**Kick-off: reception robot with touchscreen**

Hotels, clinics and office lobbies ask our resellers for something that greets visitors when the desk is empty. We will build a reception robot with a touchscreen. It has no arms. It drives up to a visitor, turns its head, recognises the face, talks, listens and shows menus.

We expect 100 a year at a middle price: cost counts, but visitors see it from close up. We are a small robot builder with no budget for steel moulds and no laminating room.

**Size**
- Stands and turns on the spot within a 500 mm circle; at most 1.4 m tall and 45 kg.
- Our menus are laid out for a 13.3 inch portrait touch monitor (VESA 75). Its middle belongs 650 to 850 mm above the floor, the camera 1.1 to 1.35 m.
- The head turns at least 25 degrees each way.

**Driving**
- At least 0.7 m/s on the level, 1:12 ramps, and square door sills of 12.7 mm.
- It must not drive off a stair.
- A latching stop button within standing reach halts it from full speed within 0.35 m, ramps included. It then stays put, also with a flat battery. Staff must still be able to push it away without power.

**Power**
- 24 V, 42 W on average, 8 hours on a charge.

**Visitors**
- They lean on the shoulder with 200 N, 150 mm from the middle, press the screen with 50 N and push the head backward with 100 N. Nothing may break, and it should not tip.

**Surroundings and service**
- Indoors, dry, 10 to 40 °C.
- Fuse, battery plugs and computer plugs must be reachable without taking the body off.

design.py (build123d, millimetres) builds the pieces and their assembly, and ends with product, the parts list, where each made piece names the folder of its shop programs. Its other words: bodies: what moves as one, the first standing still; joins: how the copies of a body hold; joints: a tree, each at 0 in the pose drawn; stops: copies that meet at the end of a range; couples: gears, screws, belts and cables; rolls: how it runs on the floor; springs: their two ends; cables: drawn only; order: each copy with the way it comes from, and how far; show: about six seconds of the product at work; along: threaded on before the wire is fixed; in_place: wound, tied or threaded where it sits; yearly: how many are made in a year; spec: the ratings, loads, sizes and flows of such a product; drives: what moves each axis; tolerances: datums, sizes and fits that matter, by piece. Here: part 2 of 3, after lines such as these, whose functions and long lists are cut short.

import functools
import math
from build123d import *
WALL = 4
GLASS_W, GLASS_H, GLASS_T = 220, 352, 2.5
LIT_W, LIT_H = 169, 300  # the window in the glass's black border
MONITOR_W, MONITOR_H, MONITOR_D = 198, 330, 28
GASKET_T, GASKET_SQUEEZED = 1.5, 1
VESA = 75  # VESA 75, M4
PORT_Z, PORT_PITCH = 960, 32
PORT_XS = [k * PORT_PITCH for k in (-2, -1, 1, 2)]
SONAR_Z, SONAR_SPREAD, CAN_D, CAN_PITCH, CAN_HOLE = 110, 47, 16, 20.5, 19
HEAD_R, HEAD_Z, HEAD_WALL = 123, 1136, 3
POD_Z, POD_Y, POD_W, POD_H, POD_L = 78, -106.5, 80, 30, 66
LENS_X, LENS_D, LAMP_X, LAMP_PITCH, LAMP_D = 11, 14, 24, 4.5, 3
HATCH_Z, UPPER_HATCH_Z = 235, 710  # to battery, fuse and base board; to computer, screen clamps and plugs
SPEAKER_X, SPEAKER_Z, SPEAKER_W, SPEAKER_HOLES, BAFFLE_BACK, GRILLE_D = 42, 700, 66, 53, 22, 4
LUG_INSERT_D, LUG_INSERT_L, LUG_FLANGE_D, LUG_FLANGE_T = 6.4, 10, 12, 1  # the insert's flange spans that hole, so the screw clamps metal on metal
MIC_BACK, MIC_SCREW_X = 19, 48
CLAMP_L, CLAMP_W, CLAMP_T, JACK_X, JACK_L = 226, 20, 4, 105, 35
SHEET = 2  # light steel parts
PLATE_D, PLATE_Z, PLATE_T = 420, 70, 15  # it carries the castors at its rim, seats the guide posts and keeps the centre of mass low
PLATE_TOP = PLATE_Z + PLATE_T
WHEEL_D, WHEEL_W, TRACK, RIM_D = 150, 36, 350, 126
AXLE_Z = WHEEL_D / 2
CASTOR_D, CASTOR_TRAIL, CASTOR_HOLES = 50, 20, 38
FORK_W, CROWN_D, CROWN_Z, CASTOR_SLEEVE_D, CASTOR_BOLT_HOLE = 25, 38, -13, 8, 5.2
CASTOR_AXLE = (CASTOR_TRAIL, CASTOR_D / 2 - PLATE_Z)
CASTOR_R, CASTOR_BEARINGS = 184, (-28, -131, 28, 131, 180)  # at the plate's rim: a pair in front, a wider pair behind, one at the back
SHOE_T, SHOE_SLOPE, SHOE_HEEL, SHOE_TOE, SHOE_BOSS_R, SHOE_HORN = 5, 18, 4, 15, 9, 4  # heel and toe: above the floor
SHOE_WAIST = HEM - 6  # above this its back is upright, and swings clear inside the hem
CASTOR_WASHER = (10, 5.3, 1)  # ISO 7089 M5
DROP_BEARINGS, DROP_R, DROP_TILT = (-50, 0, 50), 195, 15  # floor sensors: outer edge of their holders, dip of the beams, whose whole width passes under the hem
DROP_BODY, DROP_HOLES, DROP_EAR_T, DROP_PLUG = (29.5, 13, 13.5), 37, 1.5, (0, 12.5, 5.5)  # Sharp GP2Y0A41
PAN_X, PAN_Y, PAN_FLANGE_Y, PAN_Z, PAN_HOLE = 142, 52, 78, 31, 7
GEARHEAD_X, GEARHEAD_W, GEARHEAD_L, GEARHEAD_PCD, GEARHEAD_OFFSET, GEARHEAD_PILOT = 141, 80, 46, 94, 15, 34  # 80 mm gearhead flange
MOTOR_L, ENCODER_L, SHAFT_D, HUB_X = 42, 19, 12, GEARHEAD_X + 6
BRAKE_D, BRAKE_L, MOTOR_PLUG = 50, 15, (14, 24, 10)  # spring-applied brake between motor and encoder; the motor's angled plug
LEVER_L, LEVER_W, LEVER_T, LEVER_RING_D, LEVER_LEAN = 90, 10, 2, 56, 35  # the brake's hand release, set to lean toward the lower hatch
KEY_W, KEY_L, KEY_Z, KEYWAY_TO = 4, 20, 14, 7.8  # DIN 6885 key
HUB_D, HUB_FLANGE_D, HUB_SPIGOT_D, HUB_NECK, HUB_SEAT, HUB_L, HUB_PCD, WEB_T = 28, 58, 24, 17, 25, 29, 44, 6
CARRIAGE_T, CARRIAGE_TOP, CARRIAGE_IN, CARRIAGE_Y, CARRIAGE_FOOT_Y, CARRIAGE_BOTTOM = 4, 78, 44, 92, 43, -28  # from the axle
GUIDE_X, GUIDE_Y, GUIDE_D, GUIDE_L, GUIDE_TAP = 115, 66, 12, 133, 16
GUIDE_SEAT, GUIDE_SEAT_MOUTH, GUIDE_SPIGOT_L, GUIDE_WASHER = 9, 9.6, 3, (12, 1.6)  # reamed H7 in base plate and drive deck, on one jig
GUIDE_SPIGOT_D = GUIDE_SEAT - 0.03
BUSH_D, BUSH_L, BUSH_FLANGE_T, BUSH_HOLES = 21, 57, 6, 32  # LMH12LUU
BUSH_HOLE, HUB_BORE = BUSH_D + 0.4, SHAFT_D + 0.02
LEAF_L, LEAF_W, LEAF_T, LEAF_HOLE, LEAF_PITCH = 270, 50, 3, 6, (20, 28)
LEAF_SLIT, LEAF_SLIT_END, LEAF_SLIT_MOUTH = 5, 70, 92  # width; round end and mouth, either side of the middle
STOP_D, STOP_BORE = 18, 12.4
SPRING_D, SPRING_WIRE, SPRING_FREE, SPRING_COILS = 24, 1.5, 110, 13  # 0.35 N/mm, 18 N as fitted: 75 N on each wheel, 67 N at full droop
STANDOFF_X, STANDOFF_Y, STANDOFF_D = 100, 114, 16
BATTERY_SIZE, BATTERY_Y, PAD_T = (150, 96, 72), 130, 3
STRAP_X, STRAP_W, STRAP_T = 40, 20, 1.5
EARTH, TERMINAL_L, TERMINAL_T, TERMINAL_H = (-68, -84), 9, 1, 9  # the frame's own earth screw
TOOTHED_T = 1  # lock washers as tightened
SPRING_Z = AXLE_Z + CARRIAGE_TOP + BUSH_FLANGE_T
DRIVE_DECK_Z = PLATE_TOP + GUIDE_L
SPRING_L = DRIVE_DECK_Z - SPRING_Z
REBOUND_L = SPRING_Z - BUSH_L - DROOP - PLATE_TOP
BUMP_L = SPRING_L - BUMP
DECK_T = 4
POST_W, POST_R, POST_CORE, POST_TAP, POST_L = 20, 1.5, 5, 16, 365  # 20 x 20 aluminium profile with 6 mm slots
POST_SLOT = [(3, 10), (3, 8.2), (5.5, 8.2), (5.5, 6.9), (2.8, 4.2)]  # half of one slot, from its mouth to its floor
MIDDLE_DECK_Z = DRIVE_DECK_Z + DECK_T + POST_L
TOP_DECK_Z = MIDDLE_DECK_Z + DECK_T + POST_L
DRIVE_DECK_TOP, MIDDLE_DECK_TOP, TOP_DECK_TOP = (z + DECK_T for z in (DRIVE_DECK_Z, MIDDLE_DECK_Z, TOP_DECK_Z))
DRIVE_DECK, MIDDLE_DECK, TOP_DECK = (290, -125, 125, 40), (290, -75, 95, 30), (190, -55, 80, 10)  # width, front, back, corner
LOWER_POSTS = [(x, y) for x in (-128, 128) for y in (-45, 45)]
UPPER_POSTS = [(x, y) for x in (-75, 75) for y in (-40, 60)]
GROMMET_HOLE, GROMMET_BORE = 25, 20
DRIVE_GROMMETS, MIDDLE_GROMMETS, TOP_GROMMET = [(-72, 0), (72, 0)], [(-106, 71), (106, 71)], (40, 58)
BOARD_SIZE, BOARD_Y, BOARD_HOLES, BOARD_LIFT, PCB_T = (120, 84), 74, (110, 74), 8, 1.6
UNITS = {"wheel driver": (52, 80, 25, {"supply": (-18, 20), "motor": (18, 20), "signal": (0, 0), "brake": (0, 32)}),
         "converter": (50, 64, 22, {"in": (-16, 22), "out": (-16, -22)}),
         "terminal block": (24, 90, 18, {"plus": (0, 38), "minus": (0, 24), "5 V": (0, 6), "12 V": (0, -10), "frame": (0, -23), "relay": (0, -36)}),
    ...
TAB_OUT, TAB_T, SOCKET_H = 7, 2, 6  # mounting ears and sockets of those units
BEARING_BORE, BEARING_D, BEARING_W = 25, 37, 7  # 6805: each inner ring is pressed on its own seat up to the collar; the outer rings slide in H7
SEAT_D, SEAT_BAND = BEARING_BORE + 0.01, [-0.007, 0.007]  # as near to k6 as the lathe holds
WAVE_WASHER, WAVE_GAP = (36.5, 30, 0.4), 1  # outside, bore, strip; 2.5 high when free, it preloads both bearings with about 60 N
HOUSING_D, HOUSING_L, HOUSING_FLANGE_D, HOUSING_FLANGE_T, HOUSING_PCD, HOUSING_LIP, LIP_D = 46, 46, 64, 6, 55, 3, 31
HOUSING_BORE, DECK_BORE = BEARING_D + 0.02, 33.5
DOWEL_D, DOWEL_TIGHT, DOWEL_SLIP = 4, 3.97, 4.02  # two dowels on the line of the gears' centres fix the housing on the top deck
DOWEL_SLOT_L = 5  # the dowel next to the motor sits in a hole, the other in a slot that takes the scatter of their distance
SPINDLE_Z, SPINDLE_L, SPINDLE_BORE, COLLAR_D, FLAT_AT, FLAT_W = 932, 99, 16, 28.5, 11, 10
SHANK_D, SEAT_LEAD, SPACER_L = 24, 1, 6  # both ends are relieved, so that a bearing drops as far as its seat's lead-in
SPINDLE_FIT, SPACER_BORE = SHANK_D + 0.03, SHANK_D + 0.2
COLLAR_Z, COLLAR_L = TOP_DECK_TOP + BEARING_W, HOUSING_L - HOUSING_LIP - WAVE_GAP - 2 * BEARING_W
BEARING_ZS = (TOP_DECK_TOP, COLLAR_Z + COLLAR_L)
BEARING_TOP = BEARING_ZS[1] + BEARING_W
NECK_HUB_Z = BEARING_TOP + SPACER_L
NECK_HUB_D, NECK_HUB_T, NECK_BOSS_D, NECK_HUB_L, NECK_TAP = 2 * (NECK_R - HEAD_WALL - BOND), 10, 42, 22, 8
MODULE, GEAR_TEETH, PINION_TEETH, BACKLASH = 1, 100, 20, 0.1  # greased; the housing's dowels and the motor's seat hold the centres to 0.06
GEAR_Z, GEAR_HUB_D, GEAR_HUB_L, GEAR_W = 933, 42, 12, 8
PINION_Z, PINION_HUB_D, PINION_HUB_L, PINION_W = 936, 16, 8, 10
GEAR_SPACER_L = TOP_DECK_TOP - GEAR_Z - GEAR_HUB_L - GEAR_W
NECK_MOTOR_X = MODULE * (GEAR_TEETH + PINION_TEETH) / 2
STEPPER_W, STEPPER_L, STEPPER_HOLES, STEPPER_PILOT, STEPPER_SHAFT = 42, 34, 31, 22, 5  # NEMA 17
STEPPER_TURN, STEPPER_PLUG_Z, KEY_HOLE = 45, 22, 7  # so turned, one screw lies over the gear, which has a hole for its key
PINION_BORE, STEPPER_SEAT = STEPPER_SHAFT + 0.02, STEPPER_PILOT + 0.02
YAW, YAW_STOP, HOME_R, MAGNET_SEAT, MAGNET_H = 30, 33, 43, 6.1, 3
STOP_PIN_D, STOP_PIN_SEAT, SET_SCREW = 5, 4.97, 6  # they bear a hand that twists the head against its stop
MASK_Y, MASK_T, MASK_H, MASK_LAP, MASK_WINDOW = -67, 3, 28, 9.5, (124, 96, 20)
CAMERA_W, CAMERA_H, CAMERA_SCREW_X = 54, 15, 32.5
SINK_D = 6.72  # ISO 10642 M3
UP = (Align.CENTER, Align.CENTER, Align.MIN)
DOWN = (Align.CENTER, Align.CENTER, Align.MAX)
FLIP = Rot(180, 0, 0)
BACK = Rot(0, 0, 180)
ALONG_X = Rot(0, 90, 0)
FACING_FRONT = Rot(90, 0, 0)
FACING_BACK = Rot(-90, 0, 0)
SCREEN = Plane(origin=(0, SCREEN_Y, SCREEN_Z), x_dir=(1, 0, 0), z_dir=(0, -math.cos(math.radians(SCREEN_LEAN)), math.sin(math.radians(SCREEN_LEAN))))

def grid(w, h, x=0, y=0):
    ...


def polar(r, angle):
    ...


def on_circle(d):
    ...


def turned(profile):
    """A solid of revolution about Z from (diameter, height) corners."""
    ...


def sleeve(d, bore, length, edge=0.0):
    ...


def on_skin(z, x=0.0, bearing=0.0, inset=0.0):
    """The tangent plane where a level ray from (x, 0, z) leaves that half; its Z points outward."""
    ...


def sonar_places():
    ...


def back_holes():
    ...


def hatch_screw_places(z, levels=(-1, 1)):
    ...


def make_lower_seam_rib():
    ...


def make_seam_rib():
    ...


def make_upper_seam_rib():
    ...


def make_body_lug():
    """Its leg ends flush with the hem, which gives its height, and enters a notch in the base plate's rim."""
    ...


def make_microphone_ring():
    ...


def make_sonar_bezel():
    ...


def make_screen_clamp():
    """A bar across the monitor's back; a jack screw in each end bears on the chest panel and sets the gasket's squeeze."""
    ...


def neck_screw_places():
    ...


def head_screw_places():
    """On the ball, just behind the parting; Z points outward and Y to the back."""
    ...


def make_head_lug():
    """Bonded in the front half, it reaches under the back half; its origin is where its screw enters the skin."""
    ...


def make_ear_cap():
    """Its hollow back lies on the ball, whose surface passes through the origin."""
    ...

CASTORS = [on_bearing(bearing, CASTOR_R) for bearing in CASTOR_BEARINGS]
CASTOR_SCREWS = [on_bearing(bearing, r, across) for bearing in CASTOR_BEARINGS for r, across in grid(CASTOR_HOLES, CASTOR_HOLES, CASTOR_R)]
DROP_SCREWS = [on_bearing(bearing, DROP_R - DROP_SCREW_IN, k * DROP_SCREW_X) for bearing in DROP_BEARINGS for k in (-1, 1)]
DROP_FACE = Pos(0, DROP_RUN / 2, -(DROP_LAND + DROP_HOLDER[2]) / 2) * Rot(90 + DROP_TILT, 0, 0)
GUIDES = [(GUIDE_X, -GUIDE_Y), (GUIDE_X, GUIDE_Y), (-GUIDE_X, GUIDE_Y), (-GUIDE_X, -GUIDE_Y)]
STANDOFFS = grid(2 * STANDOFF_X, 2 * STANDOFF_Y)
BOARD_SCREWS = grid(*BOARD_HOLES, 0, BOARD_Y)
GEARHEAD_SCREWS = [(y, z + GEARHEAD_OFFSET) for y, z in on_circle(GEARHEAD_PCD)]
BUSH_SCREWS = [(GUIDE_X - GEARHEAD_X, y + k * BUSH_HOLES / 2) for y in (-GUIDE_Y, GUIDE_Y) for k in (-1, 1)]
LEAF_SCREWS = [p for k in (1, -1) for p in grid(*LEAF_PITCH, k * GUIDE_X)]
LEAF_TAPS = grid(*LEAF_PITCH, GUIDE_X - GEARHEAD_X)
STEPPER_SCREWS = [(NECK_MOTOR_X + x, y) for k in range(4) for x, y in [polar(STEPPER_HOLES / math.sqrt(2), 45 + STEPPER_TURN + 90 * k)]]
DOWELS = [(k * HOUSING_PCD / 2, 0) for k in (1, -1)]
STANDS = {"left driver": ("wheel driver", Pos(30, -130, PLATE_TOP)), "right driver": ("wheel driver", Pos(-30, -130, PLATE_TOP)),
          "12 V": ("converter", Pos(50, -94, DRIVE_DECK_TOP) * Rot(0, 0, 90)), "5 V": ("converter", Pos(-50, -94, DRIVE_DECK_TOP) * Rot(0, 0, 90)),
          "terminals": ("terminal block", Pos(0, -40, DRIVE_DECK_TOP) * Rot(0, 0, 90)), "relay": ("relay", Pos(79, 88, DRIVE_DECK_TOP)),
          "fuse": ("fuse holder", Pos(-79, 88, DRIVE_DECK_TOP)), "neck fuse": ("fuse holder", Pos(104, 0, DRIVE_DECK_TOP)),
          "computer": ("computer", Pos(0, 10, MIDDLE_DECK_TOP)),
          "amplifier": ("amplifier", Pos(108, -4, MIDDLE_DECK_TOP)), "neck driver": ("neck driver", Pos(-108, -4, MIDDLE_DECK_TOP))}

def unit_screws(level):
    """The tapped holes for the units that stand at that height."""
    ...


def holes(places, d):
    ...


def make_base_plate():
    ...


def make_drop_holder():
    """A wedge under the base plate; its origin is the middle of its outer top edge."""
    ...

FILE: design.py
def make_castor_shoe():
    """A ramp ahead of the wheel, in the fork's own Y and Z. It sits on the axle bolt and bears up against the crown; the horn behind the crown keeps its toe up."""
    (y, z), r = CASTOR_AXLE, CASTOR_D / 2
    heel = y - math.sqrt(r ** 2 - (r - SHOE_HEEL) ** 2)
    toe = heel - (SHOE_TOE - SHOE_HEEL) / math.tan(math.radians(SHOE_SLOPE))
    rim = math.sqrt(CROWN_D ** 2 - FORK_W ** 2) / 2 + 0.2
    with BuildPart() as part:
        with BuildSketch() as sketch:
            Polygon((toe, SHOE_TOE - PLATE_Z), (heel, SHOE_HEEL - PLATE_Z), (y + SHOE_BOSS_R, z - SHOE_BOSS_R), (y + SHOE_BOSS_R, z + SHOE_BOSS_R),
                    (rim + SHOE_HORN, SHOE_WAIST - PLATE_Z), (rim + SHOE_HORN, CROWN_Z + SHOE_HORN), (rim, CROWN_Z + SHOE_HORN), (rim, CROWN_Z),
                    (-rim, CROWN_Z), (toe, z), align=None)
            fillet([v for v in sketch.vertices() if SHOE_HEEL + 1 < v.Y + PLATE_Z < CASTOR_D], 3)
            holes([CASTOR_AXLE], CASTOR_BOLT_HOLE)
        extrude(amount=SHOE_T)
    return part.part


def make_underbase():
    """A hat section under the motors, which ties the plate's halves together."""
    high = PLATE_Z - PAN_Z
    with BuildPart() as part:
        with BuildSketch(Plane.YZ) as section:
            half = [(PAN_Y, SHEET), (PAN_Y, high), (PAN_FLANGE_Y, high), (PAN_FLANGE_Y, high - SHEET), (PAN_Y + SHEET, high - SHEET), (PAN_Y + SHEET, 0)]
            Polygon(*half, *[(-y, z) for y, z in reversed(half)], align=None)
            fillet([v for v in section.vertices() if (round(abs(v.X)), round(v.Y)) in (half[0], half[4])], SHEET)
            fillet([v for v in section.vertices() if (round(abs(v.X)), round(v.Y)) in (half[1], half[5])], 2 * SHEET)
        extrude(amount=PAN_X, both=True)
        with Locations(*[(x, y, high) for x, y in GUIDES]):
            Cylinder(PAN_HOLE / 2, 10, mode=Mode.SUBTRACT)
    return part.part


def carriage_outline(top):
    """The upright leg seen along the axle."""
    half = [(CARRIAGE_FOOT_Y, CARRIAGE_BOTTOM), (CARRIAGE_FOOT_Y, 27), (CARRIAGE_Y, 55), (CARRIAGE_Y, top)]
    with BuildSketch() as sketch:
        Polygon(*half, *[(-y, z) for y, z in reversed(half)], align=None)
        fillet([v for v in sketch.vertices() if v.Y < top - 1], 4)
        Circle(GEARHEAD_PILOT / 2 + 0.2, mode=Mode.SUBTRACT)
        holes(GEARHEAD_SCREWS, 5.5)
    return sketch.sketch


def make_carriage():
    """Its origin is where the axle leaves the gearhead's face."""
    t, top = CARRIAGE_T, CARRIAGE_TOP
    with BuildPart() as part:
        with BuildSketch(Plane.XZ) as section:
            Polygon((0, CARRIAGE_BOTTOM), (t, CARRIAGE_BOTTOM), (t, top), (-CARRIAGE_IN, top), (-CARRIAGE_IN, top - t), (0, top - t), align=None)
            fillet([v for v in section.vertices() if (round(v.X), round(v.Y)) == (0, top - t)], t)
            fillet([v for v in section.vertices() if (round(v.X), round(v.Y)) == (t, top)], 2 * t)
        extrude(amount=CARRIAGE_Y, both=True)
        with BuildSketch(Plane.YZ):
            add(carriage_outline(top + 1))
        extrude(amount=60, both=True, mode=Mode.INTERSECT)
        with BuildSketch(Plane.XY.offset(top)):
            with Locations((GUIDE_X - GEARHEAD_X, -GUIDE_Y), (GUIDE_X - GEARHEAD_X, GUIDE_Y)):
                Circle(BUSH_HOLE / 2)
            with Locations(*BUSH_SCREWS):
                Circle(2)  # M4
            with Locations(*LEAF_TAPS):
                Circle(2.5)  # M5
        extrude(amount=-t, mode=Mode.SUBTRACT)
    return part.part


def make_anti_roll_leaf():
    """Two slits, each open at one edge, fold its span into three equal strips, joined end to end."""
    y = (LEAF_W + LEAF_SLIT) / 6
    with BuildSketch() as slit:
        with BuildLine():
            FilletPolyline((-LEAF_SLIT_END, y), (LEAF_SLIT_MOUTH, y), (LEAF_SLIT_MOUTH, -LEAF_W), radius=LEAF_SLIT)
            offset(amount=LEAF_SLIT / 2)
        make_face()
    with BuildPart() as part:
        with BuildSketch() as sketch:
            RectangleRounded(LEAF_L, LEAF_W, 5)
            with PolarLocations(0, 2):
                add(slit.sketch, mode=Mode.SUBTRACT)
            fillet([v for v in sketch.vertices() if abs(v.Y) > LEAF_W / 2 - 1 and abs(v.X) < GUIDE_X], 2)
            holes(LEAF_SCREWS, LEAF_HOLE)
        extrude(amount=LEAF_T)
    return part.part


GUIDE_END = [(GUIDE_SPIGOT_D - 0.6, -GUIDE_SPIGOT_L), (GUIDE_SPIGOT_D, 0.3 - GUIDE_SPIGOT_L), (GUIDE_SPIGOT_D, 0), (GUIDE_D - 0.6, 0), (GUIDE_D, 0.3)]
STANDOFF_END = [(STANDOFF_D - 1, 0), (STANDOFF_D, 0.5)]


def pillar(outside):
    """A round pillar between base plate and drive deck, tapped M6 at both ends; outside is the profile of its foot."""
    point, face = 2.5 / math.tan(math.radians(59)), outside[0][1]
    end = [(d, face + z) for d, z in ((0, GUIDE_TAP + 4 + point), (5, GUIDE_TAP + 4), (5, GUIDE_TAP), (6, GUIDE_TAP), (6, 0))] + outside
    return turned(end + [(d, GUIDE_L - z) for d, z in reversed(end)])


def make_guide_post():
    return pillar(GUIDE_END)


def make_deck_standoff():
    return pillar(STANDOFF_END)


def make_rebound_stop():
    return sleeve(STOP_D, STOP_BORE, REBOUND_L)


def make_bump_stop():
    return sleeve(STOP_D, STOP_BORE, BUMP_L)


def make_spring():
    return sleeve(SPRING_D, SPRING_D - 2 * SPRING_WIRE, SPRING_L)


def make_wheel_hub():
    with BuildPart() as part:
        add(turned([(SHAFT_D + 1, 0), (HUB_D - 1, 0), (HUB_D, 0.5), (HUB_D, HUB_NECK), (HUB_FLANGE_D - 1, HUB_NECK), (HUB_FLANGE_D, HUB_NECK + 0.5),
                    (HUB_FLANGE_D, HUB_SEAT - 0.5), (HUB_FLANGE_D - 1, HUB_SEAT), (HUB_SPIGOT_D, HUB_SEAT), (HUB_SPIGOT_D, HUB_L - 0.5),
                    (HUB_SPIGOT_D - 1, HUB_L), (HUB_BORE, HUB_L), (HUB_BORE, 0.5)]))
        with BuildSketch():
            Rectangle(KEYWAY_TO, KEY_W, align=(Align.MIN, Align.CENTER))
            with Locations(*on_circle(HUB_PCD)):
                Circle(2.5)  # M5
        extrude(amount=HUB_L, mode=Mode.SUBTRACT)
    return part.part


def deck_outline(sizes):
    width, front, back, corner = sizes
    with Locations((0, (front + back) / 2)):
        RectangleRounded(width, back - front, corner)


def make_drive_deck():
    with BuildPart() as part:
        with BuildSketch():
            deck_outline(DRIVE_DECK)
            holes(STANDOFFS + LOWER_POSTS, 6.6)
            holes(DRIVE_GROMMETS, GROMMET_HOLE)
            holes(BOARD_SCREWS, 4.2)  # clinch standoffs M3
            holes(unit_screws(DRIVE_DECK_TOP), 4)  # M4
        extrude(amount=DECK_T)
        with Locations(*[Pos(x, y) * FLIP for x, y in GUIDES]):
            CounterSinkHole(GUIDE_SEAT / 2, GUIDE_SEAT_MOUTH / 2, DECK_T, 90)
    return part.part


def make_middle_deck():
    with BuildPart() as part:
        with BuildSketch():
            deck_outline(MIDDLE_DECK)
            holes(LOWER_POSTS + UPPER_POSTS, 6.6)
            holes(MIDDLE_GROMMETS, GROMMET_HOLE)
            holes(unit_screws(MIDDLE_DECK_TOP), 4)  # M4
        extrude(amount=DECK_T)
    return part.part


def make_top_deck():
    with BuildPart() as part:
        with BuildSketch():
            deck_outline(TOP_DECK)
            holes(UPPER_POSTS, 6.6)
            holes([TOP_GROMMET], GROMMET_HOLE)
            holes([(0, 0)], DECK_BORE)
            holes([(NECK_MOTOR_X, 0)], STEPPER_SEAT)
            holes(DOWELS[:1], DOWEL_SLIP)
            with Locations(DOWELS[1]):
                SlotOverall(DOWEL_SLOT_L, DOWEL_SLIP, mode=Mode.SUBTRACT)
            holes(STEPPER_SCREWS, 3.4)
            holes(on_circle(HOUSING_PCD), 4)  # M4
            holes([(0, -HOME_R)], 8)  # M8 x 1
            SlotArc(Edge.make_circle(HOME_R, start_angle=180 - YAW_STOP, end_angle=180 + YAW_STOP), STOP_PIN_D + 1, mode=Mode.SUBTRACT)  # the neck's hard stops
        extrude(amount=DECK_T)
    return part.part


def post_section():
    with BuildSketch() as sketch:
        RectangleRounded(POST_W, POST_W, POST_R)
        with PolarLocations(0, 4):
            Polygon(*POST_SLOT[::-1], *[(-x, y) for x, y in POST_SLOT], align=None, mode=Mode.SUBTRACT)
        Circle(POST_CORE / 2, mode=Mode.SUBTRACT)
    return sketch.sketch


def make_frame_post():
    """Each screw draws a deck on to the post's own end."""
    with BuildPart() as part:
        extrude(post_section(), amount=POST_L)
        with Locations(FLIP, Pos(0, 0, POST_L)):
            Hole(3, POST_TAP)  # M6
    return part.part


def make_battery_pad():
    with BuildPart() as part:
        with BuildSketch():
            RectangleRounded(BATTERY_SIZE[0], BATTERY_SIZE[1] - 6, 5)
        extrude(amount=PAD_T)
    return part.part


def make_base_board():
    with BuildPart() as part:
        with BuildSketch():
            RectangleRounded(*BOARD_SIZE, 3)
            holes(grid(*BOARD_HOLES), 3.2)
        extrude(amount=PCB_T)
    return part.part


# ================================================================ neck
def radial_hole(z, d, angle=90):
    with Locations(Rot(0, 0, angle) * Pos(0, 0, z) * ALONG_X):
        Cylinder(d / 2, 60, align=UP, mode=Mode.SUBTRACT)


def make_neck_housing():
    seat = HOUSING_L - HOUSING_LIP
    with BuildPart() as part:
        add(turned([(HOUSING_BORE + 1, 0), (HOUSING_FLANGE_D - 1, 0), (HOUSING_FLANGE_D, 0.5), (HOUSING_FLANGE_D, HOUSING_FLANGE_T - 0.5),
                    (HOUSING_FLANGE_D - 1, HOUSING_FLANGE_T), (HOUSING_D, HOUSING_FLANGE_T), (HOUSING_D, HOUSING_L - 1), (HOUSING_D - 2, HOUSING_L),
                    (LIP_D, HOUSING_L), (LIP_D, seat), (HOUSING_BORE, seat), (HOUSING_BORE, 0.5)]))
        with Locations(*on_circle(HOUSING_PCD)):
            Cylinder(4.5 / 2, HOUSING_FLANGE_T, align=UP, mode=Mode.SUBTRACT)
        with Locations(*DOWELS):
            Cylinder(DOWEL_TIGHT / 2, HOUSING_FLANGE_T, align=UP, mode=Mode.SUBTRACT)
    return part.part


def make_bearing_spacer():
    """It carries the neck hub on the upper bearing's inner ring."""
    return sleeve(COLLAR_D, SPACER_BORE, SPACER_L)


def make_gear_spacer():
    return sleeve(COLLAR_D, SPACER_BORE, GEAR_SPACER_L)


FLATS = (GEAR_Z + GEAR_HUB_L / 2 - SPINDLE_Z, NECK_HUB_Z + (NECK_HUB_T + NECK_HUB_L) / 2 - SPINDLE_Z)


def spindle_end(upper):
    """The outside from one end's face to the collar: shank, lead-in, bearing seat, shoulder."""
    end, shoulder, inward = (SPINDLE_L, COLLAR_Z + COLLAR_L - SPINDLE_Z, -1) if upper else (0, COLLAR_Z - SPINDLE_Z, 1)
    seat = shoulder - inward * BEARING_W
    return [(SHANK_D - 1, end), (SHANK_D, end + inward * 0.5), (SHANK_D, seat), (SEAT_D, seat + inward * SEAT_LEAD), (SEAT_D, shoulder), (COLLAR_D, shoulder)]


def make_neck_spindle():
    with BuildPart() as part:
        add(turned([(SPINDLE_BORE + 2, 0), *spindle_end(False), *spindle_end(True)[::-1], (SPINDLE_BORE + 2, SPINDLE_L), (SPINDLE_BORE, SPINDLE_L - 1), (SPINDLE_BORE, 1)]))
        with Locations(*[(0, FLAT_AT, z) for z in FLATS]):
            Box(SHANK_D, 5, FLAT_W, align=(Align.CENTER, Align.MIN, Align.CENTER), mode=Mode.SUBTRACT)
    return part.part


def make_neck_hub():
    bore = SPINDLE_FIT
    with BuildPart() as part:
        add(turned([(bore + 1, 0), (NECK_HUB_D - 1, 0), (NECK_HUB_D, 0.5), (NECK_HUB_D, NECK_HUB_T - 0.5), (NECK_HUB_D - 1, NECK_HUB_T), (NECK_BOSS_D, NECK_HUB_T),
                    (NECK_BOSS_D, NECK_HUB_L - 0.5), (NECK_BOSS_D - 1, NECK_HUB_L), (bore, NECK_HUB_L), (bore, 0.5)]))
        radial_hole((NECK_HUB_T + NECK_HUB_L) / 2, SET_SCREW)  # M6
        with Locations(*[Pos(0, 0, -NECK_HUB_Z) * place for place in neck_screw_places()]):
            Cylinder(1.5, HEAD_WALL + NECK_TAP, align=DOWN, mode=Mode.SUBTRACT)  # M3
            Cylinder(1.25, HEAD_WALL + NECK_TAP + 2, align=DOWN, mode=Mode.SUBTRACT)
    return part.part


def gear_outline(teeth):
    """Involute teeth of 20 degrees, the first on +X."""
    pitch = MODULE * teeth / 2
    base, root, tip = pitch * math.cos(math.radians(20)), pitch - 1.25 * MODULE, pitch + MODULE

    def half_angle(r):
        roll = lambda at: math.tan(math.acos(min(base / at, 1))) - math.acos(min(base / at, 1))
        return math.degrees((math.pi * MODULE / 2 - BACKLASH) / (2 * pitch) + roll(pitch) - roll(r))

    with BuildSketch() as sketch:
        with BuildLine():
            step = 360 / teeth
            edges = []
            for k in range(teeth):
                rise, fall = ([polar(r, k * step + way * half_angle(r)) for r in (root, pitch, tip)] for way in (-1, 1))
                edges += [Edge.make_three_point_arc(*rise), Edge.make_line(rise[2], fall[2]), Edge.make_three_point_arc(*fall[::-1]),
                          Edge.make_line(fall[0], polar(root, (k + 1) * step - half_angle(root)))]
            add(edges)
        make_face()
    return sketch.sketch


def gear(teeth, width, hub_d, hub_l, bore):
    with BuildPart() as part:
        with BuildSketch(Plane.XY.offset(hub_l)):
            add(gear_outline(teeth))
            Circle(bore / 2 + 1, mode=Mode.SUBTRACT)
        extrude(amount=width)
        add(turned([(bore, 0), (hub_d - 1, 0), (hub_d, 0.5), (hub_d, hub_l + width), (bore + 0.6, hub_l + width), (bore, hub_l + width - 0.3)]))
    return part.part


def make_neck_gear():
    with BuildPart() as part:
        add(gear(GEAR_TEETH, GEAR_W, GEAR_HUB_D, GEAR_HUB_L, SPINDLE_FIT))
        radial_hole(GEAR_HUB_L / 2, SET_SCREW)  # M6
        with Locations((-HOME_R, 0, GEAR_HUB_L + GEAR_W)):
            Hole(STOP_PIN_SEAT / 2, GEAR_W)
        with Locations((*min(STEPPER_SCREWS), GEAR_HUB_L + GEAR_W)):
            Hole(KEY_HOLE / 2, GEAR_W)
        with Locations((0, -HOME_R, GEAR_HUB_L + GEAR_W - MAGNET_H)):
            add(turned([(0, -0.3 * MAGNET_SEAT), (MAGNET_SEAT, 0), (MAGNET_SEAT, MAGNET_H), (0, MAGNET_H)]), mode=Mode.SUBTRACT)
    return part.part


def make_neck_pinion():
    with BuildPart() as part:
        add(gear(PINION_TEETH, PINION_W, PINION_HUB_D, PINION_HUB_L, PINION_BORE))
        radial_hole(PINION_HUB_L / 2, 3)  # M3
    return part.part


# ================================================================ bought parts, to their catalogue sizes
CAP_HEADS = {3: (5.5, 2.5), 4: (7, 3), 5: (8.5, 4), 6: (10, 5)}  # head, key
BUTTON_HEADS = {3: (5.7, 1.65, 2), 4: (7.6, 2.2, 2.5), 5: (9.5, 2.75, 3)}  # head, height, key


def with_socket(solid, top, key, depth):
    with BuildPart() as part:
        add(solid)
        with BuildSketch(Plane.XY.offset(top)):
            RegularPolygon(key / 2, 6, major_radius=False)
        extrude(amount=-depth, mode=Mode.SUBTRACT)
    return part.part


def shank(d, length):
    return [(0, -length), (0.8 * d, -length), (d, 0.1 * d - length), (d, 0)]


@functools.cache
def cap_screw(d, length):
    head, key = CAP_HEADS[d]
    return with_socket(turned(shank(d, length) + [(head, 0), (head, 0.9 * d), (0.9 * head, d), (0, d)]), d, key, 0.55 * d)


@functools.cache
def washer_screw(d, length, washer):
    """A cap screw with a captive washer; z = 0 is the washer's underside."""
    with BuildPart() as part:
        add(Pos(0, 0, washer[1]) * cap_screw(d, length))
        Cylinder(washer[0] / 2, washer[1], align=UP)
    return part.part


def dowel(d, length):
    return turned([(0, 0), (d - 1, 0), (d, 0.5), (d, length - 0.5), (d - 1, length), (0, length)])


@functools.cache
def button_screw(d, length):
    head, high, key = BUTTON_HEADS[d]
    return with_socket(turned(shank(d, length) + [(head, 0), (head, 0.15 * high), (0.8 * head, 0.65 * high), (0.45 * head, high), (0, high)]), high, key, 0.6 * high)


@functools.cache
def sunk_screw(length):
    """M3; z = 0 is the top of its head."""
    cone = (SINK_D - 3) / 2
    return with_socket(turned(shank(3, length)[:-1] + [(3, -cone), (SINK_D, 0), (0, 0)]), 0, 2, 1.1)


@functools.cache
def set_screw(d, length):
    return with_socket(turned(shank(d, length) + [(0, 0)]), 0, d / 2, 0.5 * d)


@functools.cache
def tapping_screw(length):
    with BuildPart() as part:
        add(turned([(0, -length), (0.6, -length), (2.9, 2.3 - length), (2.9, 0), (5.5, 0), (5.5, 1.4), (3.6, 2.4), (0, 2.4)]))
        with Locations((0, 0, 2.4)):
            Box(2.8, 0.6, 2.6, mode=Mode.SUBTRACT)
            Box(0.6, 2.8, 2.6, mode=Mode.SUBTRACT)
    return part.part


def insert(d, length):
    return turned([(d, 0), (d, -length), (d + 1, -length), (d + 1, 0)])

def make_lug_insert():
    return turned([(5, 0), (5, -LUG_INSERT_L), (LUG_INSERT_D, -LUG_INSERT_L), (LUG_INSERT_D, -LUG_FLANGE_T), (LUG_FLANGE_D, -LUG_FLANGE_T), (LUG_FLANGE_D, 0)])


def nut(d, flats, high):
    with BuildPart() as part:
        with BuildSketch():
            RegularPolygon(flats / 2, 6, major_radius=False)
            Circle(d / 2, mode=Mode.SUBTRACT)
        extrude(amount=high)
    return part.part


def lock_nut():
    """ISO 7040 M5."""
    with BuildPart() as part:
        add(nut(5, 8, 4.7))
        add(turned([(5, 4.7), (7.5, 4.7), (6.4, 6.2), (5, 6.2)]))
    return part.part


def make_wave_washer():
    """Three waves, as fitted: its crests are drawn 0.2 into the housing's lip."""
    outside, bore, strip = WAVE_WASHER
    wave = WAVE_GAP + 0.2 - strip
    rims = [Edge.make_spline([Vector(*polar(d / 2, angle), wave * (1 + polar(1, 3 * angle)[0]) / 2) for angle in range(0, 360, 15)], periodic=True, parameters=list(range(25)))
            for d in (outside, bore)]
    with BuildPart() as part:
        add(Solid.extrude(Face.make_surface_from_curves(*rims), Vector(0, 0, strip)))
    return part.part


def hex_bolt(d, flats, high, length):
    with BuildPart() as part:
        with BuildSketch():
            RegularPolygon(flats / 2, 6, major_radius=False)
        extrude(amount=high)
        add(turned(shank(d, length) + [(0, 0)]))
    return part.part


def make_ring_terminal():
    with BuildPart() as part:
        with BuildSketch():
            with Locations((0, -TERMINAL_L / 2)):
                SlotCenterToCenter(TERMINAL_L, 8, rotation=90)
            holes([(0, 0)], 4.3)
        extrude(amount=TERMINAL_T)
        with Locations((0, -TERMINAL_L)):
            Cylinder(2.5, TERMINAL_H, align=UP)
    return part.part


def make_castor_plate():
    """With its ball race and kingpin; the top face is at z = 0."""
    with BuildPart() as part:
        with BuildSketch():
            RectangleRounded(CASTOR_HOLES + 12, CASTOR_HOLES + 12, 5)
            holes(grid(CASTOR_HOLES, CASTOR_HOLES), 4.5)
        extrude(amount=-2)
        add(turned([(0, -2), (0, -15.5), (16, -15.5), (16, -13.1), (10, -13.1), (10, -8), (32, -8), (36, -6), (36, -2)]))
    return part.part


def make_castor_fork():
    """With the sleeve that the wheel runs on; it trails toward +Y."""
    y, z = CASTOR_AXLE
    with BuildPart() as part:
        with BuildSketch(Plane.YZ):
            Polygon((14, CROWN_Z + 1), (-12, CROWN_Z + 1), (y - 6, z - 4), (y + 7, z), align=None)
            with Locations(CASTOR_AXLE):
                Circle(7.5)
        extrude(amount=FORK_W / 2, both=True)
        Box(FORK_W - 4, 100, 140, mode=Mode.SUBTRACT)
        add(turned([(10.1, -8), (10.1, CROWN_Z), (CROWN_D, CROWN_Z), (CROWN_D, -10), (CROWN_D - 3, -8)]))
        with Locations(Pos(0, y, z) * ALONG_X):
            Cylinder(CASTOR_SLEEVE_D / 2, FORK_W)
            Cylinder(CASTOR_BOLT_HOLE / 2, FORK_W, mode=Mode.SUBTRACT)
    return part.part


def make_castor_wheel():
    with BuildPart() as part:
        Cylinder(CASTOR_D / 2, 20)
        fillet(part.edges().filter_by(GeomType.CIRCLE), 4)
        Cylinder(CASTOR_SLEEVE_D / 2 + 0.05, 20, mode=Mode.SUBTRACT)
    return part.part


def make_gearmotor_case():
    """Gearhead and motor; the origin is where the axle leaves the flange."""
    with BuildPart() as part:
        with BuildSketch(Plane.YZ):
            with Locations((0, GEARHEAD_OFFSET)):
                RectangleRounded(GEARHEAD_W, GEARHEAD_W, 6)
        extrude(amount=-GEARHEAD_L)
        with BuildSketch(Plane.YZ.offset(-GEARHEAD_L)):
            with Locations((0, GEARHEAD_OFFSET)):
                RectangleRounded(GEARHEAD_W - 2, GEARHEAD_W - 2, 18)
        extrude(amount=-MOTOR_L)
        with Locations(ALONG_X):
            Cylinder(GEARHEAD_PILOT / 2, 3, align=UP)
        with Locations((-GEARHEAD_L - MOTOR_L / 2, 0, GEARHEAD_OFFSET + GEARHEAD_W / 2 - 1)):
            Box(*MOTOR_PLUG, align=UP)
        add(ALONG_X * turned([(0, -30), (22.1, -30), (22.1, -14), (15.1, -14), (15.1, 4), (0, 4)]), mode=Mode.SUBTRACT)
        with BuildSketch(Plane.YZ):
            with Locations(*GEARHEAD_SCREWS):
                Circle(2.5)
        extrude(amount=-12, mode=Mode.SUBTRACT)
    return part.part


def make_gearmotor_shaft():
    """Its origin is the shoulder for the hub."""
    face, end = GEARHEAD_X - HUB_X, HUB_L - 2
    with BuildPart() as part:
        add(turned([(0, face - 29.95), (22, face - 29.95), (22, face - 14.05), (15, face - 14.05), (15, 0), (SHAFT_D, 0), (SHAFT_D, end - 0.5), (SHAFT_D - 1, end),
                    (5, end), (5, end - 16), (0, end - 16)]))
        add(Pos(SHAFT_D / 2 - 2.5, 0, KEY_Z) * ALONG_X * make_key(), mode=Mode.SUBTRACT)
    return part.part


def make_key():
    with BuildPart() as part:
        with BuildSketch():
            SlotOverall(KEY_L, KEY_W)
        extrude(amount=KEY_W)
    return part.part


def make_wheel_brake():
    with BuildPart() as part:
        Cylinder(BRAKE_D / 2, BRAKE_L, align=DOWN)
        with Locations((-BRAKE_D / 2, 0, -BRAKE_L / 2)):
            Box(2 * SOCKET_H, 9, 9)
    return part.part


def make_brake_lever():
    """It turns on the brake's housing: 20 degrees toward the hatch lift the brake, and it latches there."""
    with BuildPart() as part:
        with BuildSketch():
            Circle(LEVER_RING_D / 2)
            with Locations((LEVER_L / 2, 0)):
                SlotOverall(LEVER_L, LEVER_W)
            Circle(BRAKE_D / 2, mode=Mode.SUBTRACT)
        extrude(amount=-LEVER_T)
    return part.part


def make_wheel_encoder():
    with BuildPart() as part:
        Cylinder(22, ENCODER_L, align=DOWN)
        with Locations((-22, 0, -ENCODER_L / 2)):
            Box(2 * SOCKET_H, 12, 9)
    return part.part


def make_linear_bushing():
    with BuildPart() as part:
        with BuildSketch():
            RectangleRounded(27, BUSH_HOLES + 10, 9)
            holes([(0, -BUSH_HOLES / 2), (0, BUSH_HOLES / 2)], 4.5)
        extrude(amount=BUSH_FLANGE_T)
        Cylinder(BUSH_D / 2, BUSH_L - BUSH_FLANGE_T, align=DOWN)
        Cylinder(GUIDE_D / 2 + 0.03, 2 * BUSH_L, mode=Mode.SUBTRACT)
    return part.part


def make_wheel_centre():
    w, web = WHEEL_W / 2, WEB_T / 2
    with BuildPart() as part:
        add(turned([(HUB_SPIGOT_D + 0.1, 0.5 - web), (HUB_SPIGOT_D + 1.1, -web), (RIM_D - 16, -web), (RIM_D - 8, -w), (RIM_D, -w), (RIM_D, w), (RIM_D - 8, w), (RIM_D - 16, web), (HUB_SPIGOT_D + 0.1, web)]))
        with Locations(*on_circle(HUB_PCD)):
            Cylinder(5.5 / 2, WEB_T, mode=Mode.SUBTRACT)
        with PolarLocations(42, 6):
            Cylinder(9, WEB_T, mode=Mode.SUBTRACT)
    return part.part


def make_tyre():
    with BuildPart() as part:
        Cylinder(WHEEL_D / 2, WHEEL_W)
        fillet(part.edges().filter_by(GeomType.CIRCLE), 7)
        Cylinder(RIM_D / 2, WHEEL_W, mode=Mode.SUBTRACT)
    return part.part


BATTERY_SOCKETS = {"plus": (-62, 32), "minus": (-12, 32), "data": (12, 32), "charge": (58, 36)}


def make_battery():
    with BuildPart() as part:
        Box(*BATTERY_SIZE, align=UP)
        fillet(part.edges().filter_by(Axis.X), 4)
        with Locations(*[(x, y, BATTERY_SIZE[2]) for x, y in BATTERY_SOCKETS.values()]):
            Box(12, 9, SOCKET_H, align=UP)
    return part.part


def make_battery_strap():
    """A loop round the battery and the plate between its slots; z = 0 is the plate's underside."""
    high = PLATE_T + PAD_T + BATTERY_SIZE[2]
    with BuildPart() as part:
        with BuildSketch(Plane.YZ):
            with Locations((0, high / 2)):
                RectangleRounded(BATTERY_SIZE[1] + 2 * STRAP_T, high + 2 * STRAP_T, 2 + STRAP_T)
                RectangleRounded(BATTERY_SIZE[1], high, 2, mode=Mode.SUBTRACT)
        extrude(amount=STRAP_W / 2, both=True)
    return part.part


@functools.cache
def unit(kind):
    width, length, high, sockets = UNITS[kind]
    with BuildPart() as part:
        with BuildSketch():
            RectangleRounded(14, length + 2 * TAB_OUT + 12, 3)
            holes([(0, k * (length / 2 + TAB_OUT)) for k in (-1, 1)], 4.5)
        extrude(amount=TAB_T)
        with BuildSketch():
            RectangleRounded(width, length, 2)
        extrude(amount=high)
        with Locations(*[(x, y, high) for x, y in sockets.values()]):
            Box(9, 9, SOCKET_H, align=UP)
        if width > 40:
            with Locations(*[(k * width / 2, 0, z) for k in (-1, 1) for z in range(5, high - 2, 4)]):
                Box(5, length + 2, 2, mode=Mode.SUBTRACT)  # cooling fins
    return part.part


def make_grommet():
    lip = GROMMET_HOLE + 5
    return turned([(GROMMET_BORE, -2), (lip - 2, -2), (lip, 0), (GROMMET_HOLE, 0), (GROMMET_HOLE, DECK_T), (lip, DECK_T), (lip - 2, DECK_T + 2), (GROMMET_BORE, DECK_T + 2)])


def make_drop_sensor():
    """z = 0 is its back."""
    with BuildPart() as part:
        with BuildSketch():
            SlotCenterToCenter(DROP_HOLES, 7.5)
            holes([(-DROP_HOLES / 2, 0), (DROP_HOLES / 2, 0)], 3.2)
        extrude(amount=DROP_EAR_T)
        Box(*DROP_BODY, align=UP)
        with Locations((-10, 0, DROP_BODY[2]), (10, 0, DROP_BODY[2])):
            Hole(3, 1)
        with Locations(DROP_PLUG):
            Box(10, 7, 6, align=(Align.CENTER, Align.MAX, Align.CENTER))
    return part.part


def make_stepper_case():
    with BuildPart() as part:
        Box(STEPPER_W, STEPPER_W, STEPPER_L, align=UP)
        chamfer(part.edges().filter_by(Axis.Z), 4)
        Cylinder(STEPPER_PILOT / 2, 2, align=DOWN)
        with Locations((0, STEPPER_W / 2, STEPPER_PLUG_Z)):
            Box(16, 2 * SOCKET_H, 8)
        add(turned([(0, -3), (5.1, -3), (5.1, 5), (22.2, 5), (22.2, 28), (0, 28)]), mode=Mode.SUBTRACT)
        with Locations(*grid(STEPPER_HOLES, STEPPER_HOLES)):
            Cylinder(1.5, 5, align=UP, mode=Mode.SUBTRACT)
    return part.part


def make_stepper_rotor():
    out = TOP_DECK_TOP - PINION_Z
    with BuildPart() as part:
        add(turned([(0, -out), (STEPPER_SHAFT, -out), (STEPPER_SHAFT, 5.05), (22, 5.05), (22, 27.95), (0, 27.95)]))
        with Locations((0, 2, -out)):
            Box(6, 2, 15, align=(Align.CENTER, Align.MIN, Align.MIN), mode=Mode.SUBTRACT)
    return part.part


MONITOR_SOCKETS = {"video": (22, -62), "touch": (0, -62), "monitor": (-22, -62)}


def make_monitor_case():
    """Glass and case; z = 0 is the face that bears on the gasket."""
    with BuildPart() as part:
        with BuildSketch():
            RectangleRounded(GLASS_W, GLASS_H, 1)
        extrude(amount=GLASS_T)
        with BuildSketch():
            RectangleRounded(MONITOR_W, MONITOR_H, 4)
        extrude(amount=-MONITOR_D)
        with Locations(*[(x, y, -MONITOR_D) for x, y in MONITOR_SOCKETS.values()]):
            Box(16, 9, SOCKET_H, align=DOWN)
        with Locations((0, 0, GLASS_T)):
            Box(LIT_W, LIT_H, 6, align=DOWN, mode=Mode.SUBTRACT)
        with Locations(*[(x, y, -MONITOR_D) for x, y in grid(VESA, VESA)]):
            Cylinder(2, 8, align=UP, mode=Mode.SUBTRACT)
    return part.part


def make_monitor_display():
    with BuildPart() as part:
        Box(LIT_W, LIT_H, 6, align=DOWN)
    return part.part


def make_microphone_array():
    with BuildPart() as part:
        with BuildSketch():
            RectangleRounded(2 * PORT_XS[-1] + 18, 20, 2)
            holes([(0, 0)], 14)
            holes([(-MIC_SCREW_X, 0), (MIC_SCREW_X, 0)], 3.2)
        extrude(amount=-PCB_T)
        with Locations(*[(x, 0) for x in PORT_XS]):
            Cylinder(3, 5, align=UP)
        with Locations((22, 0, -PCB_T)):
            Box(12, 7, SOCKET_H, align=DOWN)
    return part.part


def make_presence_sensor():
    return turned([(0, -27), (12, -27), (12, -1), (10, 0), (6, 0.6), (0, 0.8)])


def make_sonar_module():
    """z = 0 is the cans' face."""
    with BuildPart() as part:
        with Locations((-CAN_PITCH / 2, 0), (CAN_PITCH / 2, 0)):
            Cylinder(CAN_D / 2, 12, align=DOWN)
            Cylinder(CAN_D / 2 - 1, 1, align=DOWN, mode=Mode.SUBTRACT)
        with Locations((0, 0, -12)):
            Box(42, 22, PCB_T, align=DOWN)
            Box(12, 6, PCB_T + 4, align=DOWN)
    return part.part


def make_speaker():
    with BuildPart() as part:
        with BuildSketch():
            RectangleRounded(SPEAKER_W, SPEAKER_W, 7)
            holes(grid(SPEAKER_HOLES, SPEAKER_HOLES), 3.4)
        extrude(amount=-2)
        add(turned([(0, -2), (0, -26), (40, -26), (40, -15), (34, -15), (58, -2)]))
        add(turned([(0, 1), (0, -7), (10, -8), (18, -11), (52, 0), (52, 1)]), mode=Mode.SUBTRACT)
    return part.part


def make_stop_button():
    return turned([(0, -42), (21, -42), (21, -16), (22, -16), (22, 0), (30, 0), (30, 5), (20, 7), (20, 12), (39, 13), (40, 17), (34, 21), (18, 23.5), (0, 24)])


def make_main_switch():
    return turned([(0, -32), (17, -32), (17, -14), (19, -14), (19, 0), (22, 0), (22, 1), (20, 2), (15, 2), (15, 1.5), (0, 1.5)])


def make_charge_socket():
    return turned([(0, -13), (6.5, -13), (6.5, -8), (8, -8), (8, 0), (10, 0), (10, 2), (5.6, 2), (5.6, -7), (2, -7), (2, 1), (0, 1)])


def make_camera():
    """z = 0 is the board's front face."""
    reach = MASK_Y - POD_Y
    with BuildPart() as part:
        with BuildSketch():
            RectangleRounded(2 * CAMERA_SCREW_X + 7, 16, 2)
            holes([(-CAMERA_SCREW_X, 0), (CAMERA_SCREW_X, 0)], 3.2)
        extrude(amount=-PCB_T)
        Box(CAMERA_W, CAMERA_H, reach - 5, align=UP)
        with Locations((-LENS_X, 0), (LENS_X, 0)):
            add(turned([(0, 0), (LENS_D, 0), (LENS_D, reach), (LENS_D - 2.5, reach), (7, reach - 2), (0, reach - 1.4)]))
        with Locations((0, 0, reach - 5)):
            with GridLocations(2 * LAMP_X, LAMP_PITCH, 2, 3):
                Cylinder(1, 4, align=UP)
        Box(12, 7, PCB_T + SOCKET_H, align=DOWN)
    return part.part


def make_tilt_sensor():
    with BuildPart() as part:
        Box(3, 2.5, 0.9, align=UP)
    return part.part


def make_led():
    with BuildPart() as part:
        add(turned([(0, 0), (3.8, 0), (3.8, 1), (3, 1), (3, 3.7), (2.6, 4.5), (1.5, 5), (0, 5.2)]))
        with GridLocations(2.54, 0, 2, 1):
            Box(0.5, 0.5, 4, align=DOWN)
    return part.part


# ================================================================ places
SIDES = (Pos(0, 0, 0), BACK)  # the robot's left (+x), then its right
DRIVES = [side * Pos(GEARHEAD_X, 0, AXLE_Z) for side in SIDES]
HUBS = [side * Pos(HUB_X, 0, AXLE_Z) * ALONG_X for side in SIDES]
WHEELS = [side * Pos(TRACK / 2, 0, AXLE_Z) * ALONG_X for side in SIDES]
CASTOR_AXLES = [(x, y + CASTOR_TRAIL, CASTOR_D / 2) for x, y in CASTORS]
SHOES = [Plane.YZ.offset(x + side).location * Pos(y, PLATE_Z) for x, y in CASTORS for side in (FORK_W / 2, -FORK_W / 2 - SHOE_T)]
SHOE_FACES = [Pos(*axle) * side * ALONG_X * Pos(0, 0, FORK_W / 2 + SHOE_T) for axle in CASTOR_AXLES for side in SIDES]
BRAKES = [drive * Pos(-GEARHEAD_L - MOTOR_L, 0, GEARHEAD_OFFSET) * ALONG_X for drive in DRIVES]
LEVERS = [brake * Pos(0, 0, -0.5) * Rot(0, 0, 180 - way * LEVER_LEAN) for brake, way in zip(BRAKES, (1, -1))]
LEAF_Z = AXLE_Z + CARRIAGE_TOP
DROPS = [Rot(0, 0, bearing) * Pos(0, -DROP_R, PLATE_Z) for bearing in DROP_BEARINGS]
BATTERY = Pos(0, BATTERY_Y, PLATE_TOP + PAD_T)
BOARD = Pos(0, BOARD_Y, DRIVE_DECK_TOP + BOARD_LIFT)
POSTS = [(x, y, DRIVE_DECK_TOP) for x, y in LOWER_POSTS] + [(x, y, MIDDLE_DECK_TOP) for x, y in UPPER_POSTS]
STEPPER_AXIS = Pos(NECK_MOTOR_X, 0, TOP_DECK_TOP)
STEPPER = STEPPER_AXIS * Rot(0, 0, STEPPER_TURN)
PINION_TURN = Rot(0, 0, 180 / PINION_TEETH)
PINION = Pos(NECK_MOTOR_X, 0, PINION_Z) * PINION_TURN
HOME_Z, HOME_L = GEAR_Z + GEAR_HUB_L + GEAR_W + 2, 24
HEAD = Pos(0, 0, HEAD_Z)
FACE_BOARD = HEAD * Plane(origin=(0, MASK_Y, 0), x_dir=(-1, 0, 0), z_dir=(0, 1, 0)).location
CAMERA = HEAD * Pos(0, MASK_Y, POD_Z) * FACING_FRONT
HEAD_SCREWS = [HEAD * place for place in head_screw_places()]
MONITOR = SCREEN.offset(GASKET_SQUEEZED).location
CLAMPS = [MONITOR * Pos(0, k * VESA / 2, -MONITOR_D - CLAMP_T) for k in (-1, 1)]
JACKS = [place * Pos(x, 0, 0) * FLIP for place in CLAMPS for x in (-JACK_X, JACK_X)]
JACK_OUT = JACK_L - CLAMP_T - (MONITOR_D - GASKET_SQUEEZED - WALL)
BROW = on_skin(PORT_Z).location
BAFFLE = BACK * on_skin(SPEAKER_Z).location
SPEAKERS = [BAFFLE * Pos(x, 0, -BAFFLE_BACK) for x in (-SPEAKER_X, SPEAKER_X)]
SONARS = [place.location * Pos(0, 0, 0.1) for place in sonar_places()]
STOP, SOCKET, SWITCH = (BACK * place * Pos(0, 0, 0.1) for place, _ in back_holes())
HATCH_SCREWS = [BACK * place for z in (HATCH_Z, UPPER_HATCH_Z) for place in hatch_screw_places(z)]

if __name__ == "__main__":
    castor_plate, castor_fork, castor_wheel = make_castor_plate(), make_castor_fork(), make_castor_wheel()
    shoe, castor_washer, castor_nut, brake, lever = make_castor_shoe(), sleeve(*CASTOR_WASHER), lock_nut(), make_wheel_brake(), make_brake_lever()
    guide_post, deck_standoff, rebound_stop, bump_stop, spring = make_guide_post(), make_deck_standoff(), make_rebound_stop(), make_bump_stop(), make_spring()
    carriage, bushing, gearmotor, output, encoder = make_carriage(), make_linear_bushing(), make_gearmotor_case(), make_gearmotor_shaft(), make_wheel_encoder()
    key, hub, hub_washer, wheel_centre, tyre = make_key(), make_wheel_hub(), sleeve(20, 5.3, 1.5), make_wheel_centre(), make_tyre()
    strap, grommet, post, board_standoff = make_battery_strap(), make_grommet(), make_frame_post(), sleeve(4.2, 3, DECK_T + BOARD_LIFT)
    drop_holder, drop_sensor = make_drop_holder(), make_drop_sensor()
    inner_ring, outer_ring = sleeve(28.8, BEARING_BORE, BEARING_W, 0.3), sleeve(BEARING_D, 29.3, BEARING_W, 0.3)
    lower_rib, rib, upper_rib = make_lower_seam_rib(), make_seam_rib(), make_upper_seam_rib()
    lug, clamp, mic_ring, bezel, sonar = make_body_lug(), make_screen_clamp(), make_microphone_ring(), make_sonar_bezel(), make_sonar_module()
    speaker, ear, head_lug, led = make_speaker(), make_ear_cap(), make_head_lug(), make_led()
    lug_insert, hatch_insert, head_insert = make_lug_insert(), insert(4, 8), insert(3, 5)
    assembly = Compound(children=[
        Pos(0, 0, PLATE_Z) * make_base_plate(),  # Base plate-1
        Pos(0, 0, PAN_Z) * make_underbase(),  # Underbase-1
        *[Pos(x, y, PLATE_Z) * Rot(0, 0, bearing) * castor_plate for (x, y), bearing in zip(CASTORS, CASTOR_BEARINGS)],  # Castor plate
        *[Pos(x, y, PLATE_Z) * castor_fork for x, y in CASTORS],  # Castor fork
        *[Pos(*at) * ALONG_X * castor_wheel for at in CASTOR_AXLES],  # Castor wheel
        *[place * shoe for place in SHOES],  # Castor shoe
        *[place * castor_washer for place in SHOE_FACES],  # Castor washer
        *[place * Pos(0, 0, CASTOR_WASHER[2]) * button_screw(5, 45) for place in SHOE_FACES[::2]],  # Castor bolt
        *[place * Pos(0, 0, CASTOR_WASHER[2]) * castor_nut for place in SHOE_FACES[1::2]],  # Castor nut
        *[Pos(x, y, PLATE_Z - 2) * FLIP * button_screw(4, 12) for x, y in CASTOR_SCREWS],  # Castor screw
        *[place * drop_holder for place in DROPS],  # Drop holder
        *[Pos(x, y, PLATE_TOP) * tapping_screw(25) for x, y in DROP_SCREWS],  # Holder screw
        *[place * DROP_FACE * drop_sensor for place in DROPS],  # Drop sensor
        *[place * DROP_FACE * Pos(k * DROP_HOLES / 2, 0, DROP_EAR_T) * tapping_screw(9.5) for place in DROPS for k in (-1, 1)],  # Drop screw
        *[Pos(x, y, PLATE_TOP) * guide_post for x, y in GUIDES],  # Guide post
        *[Pos(x, y, PLATE_TOP) * deck_standoff for x, y in STANDOFFS],  # Deck standoff
        *[Pos(x, y, PLATE_Z - SHEET * ((x, y) in GUIDES)) * FLIP * cap_screw(6, 25) for x, y in GUIDES + STANDOFFS],  # Base screw
        *[Pos(x, y, PLATE_TOP) * rebound_stop for x, y in GUIDES],  # Rebound stop
        *[Pos(x, y, DRIVE_DECK_Z - BUMP_L) * bump_stop for x, y in GUIDES],  # Bump stop
        *[Pos(x, y, SPRING_Z) * spring for x, y in GUIDES],  # Spring
        *[drive * carriage for drive in DRIVES],  # Carriage
        *[Pos(x, y, AXLE_Z + CARRIAGE_TOP) * bushing for x, y in GUIDES],  # Linear bushing
        *[drive * Pos(x, y, CARRIAGE_TOP + BUSH_FLANGE_T) * cap_screw(4, 10) for drive in DRIVES for x, y in BUSH_SCREWS],  # Bushing screw
        Pos(0, 0, LEAF_Z) * make_anti_roll_leaf(),  # Anti-roll leaf-1
        *[Pos(x, y, LEAF_Z + LEAF_T) * button_screw(5, 8) for x, y in LEAF_SCREWS],  # Leaf screw
        *[drive * gearmotor for drive in DRIVES],  # Gearmotor case
        *[place * output for place in HUBS],  # Gearmotor shaft
        *[place * brake for place in BRAKES],  # Wheel brake
        *[place * lever for place in LEVERS],  # Brake lever
        *[place * Pos(0, 0, -BRAKE_L) * encoder for place in BRAKES],  # Wheel encoder
        *[drive * Pos(CARRIAGE_T, y, z) * ALONG_X * cap_screw(5, 12) for drive in DRIVES for y, z in GEARHEAD_SCREWS],  # Gearhead screw
        *[place * Pos(SHAFT_D / 2 - 2.5, 0, KEY_Z) * ALONG_X * key for place in HUBS],  # Key
        *[place * hub for place in HUBS],  # Wheel hub
        *[place * Pos(0, 0, HUB_L) * hub_washer for place in HUBS],  # Hub washer
        *[place * Pos(0, 0, HUB_L + 1.5) * sleeve(10, 5.3, TOOTHED_T) for place in HUBS],  # Hub lock washer
        *[place * Pos(0, 0, HUB_L + 1.5 + TOOTHED_T) * cap_screw(5, 12) for place in HUBS],  # Hub screw
        *[place * wheel_centre for place in WHEELS],  # Wheel centre
        *[place * tyre for place in WHEELS],  # Tyre
        *[place * Pos(x, y, WEB_T / 2) * cap_screw(5, 12) for place in WHEELS for x, y in on_circle(HUB_PCD)],  # Wheel screw
        Pos(0, BATTERY_Y, PLATE_TOP) * make_battery_pad(),  # Battery pad-1
        BATTERY * make_battery(),  # Battery-1
        *[Pos(x, BATTERY_Y, PLATE_Z) * strap for x in (-STRAP_X, STRAP_X)],  # Battery strap
        *[STANDS[name][1] * unit("wheel driver") for name in ("left driver", "right driver")],  # Wheel driver
        STANDS["12 V"][1] * unit("converter"),  # Converter 12 V-1
        STANDS["5 V"][1] * unit("converter"),  # Converter 5 V-1
        STANDS["terminals"][1] * unit("terminal block"),  # Terminal block-1
        STANDS["relay"][1] * unit("relay"),  # Motor relay-1
        STANDS["fuse"][1] * unit("fuse holder"),  # Fuse holder-1
        STANDS["neck fuse"][1] * unit("fuse holder"),  # Neck fuse-1
        STANDS["computer"][1] * unit("computer"),  # Computer-1
        STANDS["amplifier"][1] * unit("amplifier"),  # Amplifier-1
        STANDS["neck driver"][1] * unit("neck driver"),  # Neck driver-1
        *[Pos(x, y, z + TAB_T) * button_screw(4, 6) for z in (PLATE_TOP, DRIVE_DECK_TOP, MIDDLE_DECK_TOP) for x, y in unit_screws(z)],  # Unit screw
        Pos(*EARTH, PLATE_TOP) * make_ring_terminal(),  # Ring terminal-1
        Pos(*EARTH, PLATE_TOP + TERMINAL_T) * sleeve(8, 4.3, TOOTHED_T),  # Toothed washer-1
        Pos(*EARTH, PLATE_TOP + TERMINAL_T + TOOTHED_T) * button_screw(4, 6),  # Earth screw-1
        Pos(0, 0, DRIVE_DECK_Z) * make_drive_deck(),  # Drive deck-1
        *[Pos(x, y, DRIVE_DECK_TOP) * washer_screw(6, 16, GUIDE_WASHER) for x, y in GUIDES + STANDOFFS],  # Deck screw
        *[Pos(x, y, DRIVE_DECK_Z) * board_standoff for x, y in BOARD_SCREWS],  # Board standoff
        BOARD * make_base_board(),  # Base board-1
        BOARD * Pos(0, 0, PCB_T) * make_tilt_sensor(),  # Tilt sensor-1
        *[BOARD * Pos(x, y, PCB_T) * button_screw(3, 8) for x, y in grid(*BOARD_HOLES)],  # Board screw
        *[Pos(x, y, z) * grommet for z, places in ((DRIVE_DECK_Z, DRIVE_GROMMETS), (MIDDLE_DECK_Z, MIDDLE_GROMMETS), (TOP_DECK_Z, [TOP_GROMMET])) for x, y in places],  # Grommet
        *[Pos(*at) * post for at in POSTS],  # Frame post
        *[Pos(*at) * end * cap_screw(6, 16) for end in (Pos(0, 0, -DECK_T) * FLIP, Pos(0, 0, POST_L + DECK_T)) for at in POSTS],  # Post screw
        Pos(0, 0, MIDDLE_DECK_Z) * make_middle_deck(),  # Middle deck-1
        Pos(0, 0, TOP_DECK_Z) * make_top_deck(),  # Top deck-1
        Pos(0, 0, TOP_DECK_TOP) * make_neck_housing(),  # Neck housing-1
        *[Pos(x, y, TOP_DECK_TOP + HOUSING_FLANGE_T) * cap_screw(4, 10) for x, y in on_circle(HOUSING_PCD)],  # Housing screw
        *[Pos(x, y, TOP_DECK_Z) * dowel(DOWEL_D, DECK_T + HOUSING_FLANGE_T) for x, y in DOWELS],  # Housing dowel
        *[Pos(0, 0, z) * outer_ring for z in BEARING_ZS],  # Bearing outer ring
        *[Pos(0, 0, z) * inner_ring for z in BEARING_ZS],  # Bearing inner ring
        Pos(0, 0, BEARING_TOP) * make_wave_washer(),  # Wave washer-1
        Pos(0, 0, BEARING_TOP) * make_bearing_spacer(),  # Bearing spacer-1
        Pos(0, 0, SPINDLE_Z) * make_neck_spindle(),  # Neck spindle-1
        Pos(0, 0, TOP_DECK_TOP - GEAR_SPACER_L) * make_gear_spacer(),  # Gear spacer-1
        Pos(0, 0, GEAR_Z) * make_neck_gear(),  # Neck gear-1
        Pos(-HOME_R, 0, GEAR_Z + GEAR_HUB_L) * dowel(STOP_PIN_D, 14),  # Stop pin-1
        Pos(0, -HOME_R, GEAR_Z + GEAR_HUB_L + GEAR_W - MAGNET_H) * turned([(0, 0), (5.7, 0), (6, 0.2), (6, 2.8), (5.7, 3), (0, 3)]),  # Home magnet-1

        *[Pos(0, FLAT_AT + 10, SPINDLE_Z + z) * FACING_BACK * set_screw(SET_SCREW, 10) for z in FLATS],  # Spindle set screw
        STEPPER * make_stepper_case(),  # Neck motor-1
        STEPPER_AXIS * PINION_TURN * make_stepper_rotor(),  # Neck motor rotor-1
        *[Pos(x, y, TOP_DECK_Z) * FLIP * button_screw(3, 8) for x, y in STEPPER_SCREWS],  # Motor screw
        PINION * make_neck_pinion(),  # Neck pinion-1
        PINION * Pos(0, 8, PINION_HUB_L / 2) * FACING_BACK * set_screw(3, 6),  # Pinion set screw-1
        Pos(0, -HOME_R, HOME_Z) * turned([(0, 0), (7, 0), (8, 0.5), (8, HOME_L), (0, HOME_L)]),  # Home sensor-1
        Pos(0, -HOME_R, TOP_DECK_TOP) * nut(8, 13, 4),  # Sensor nut-1
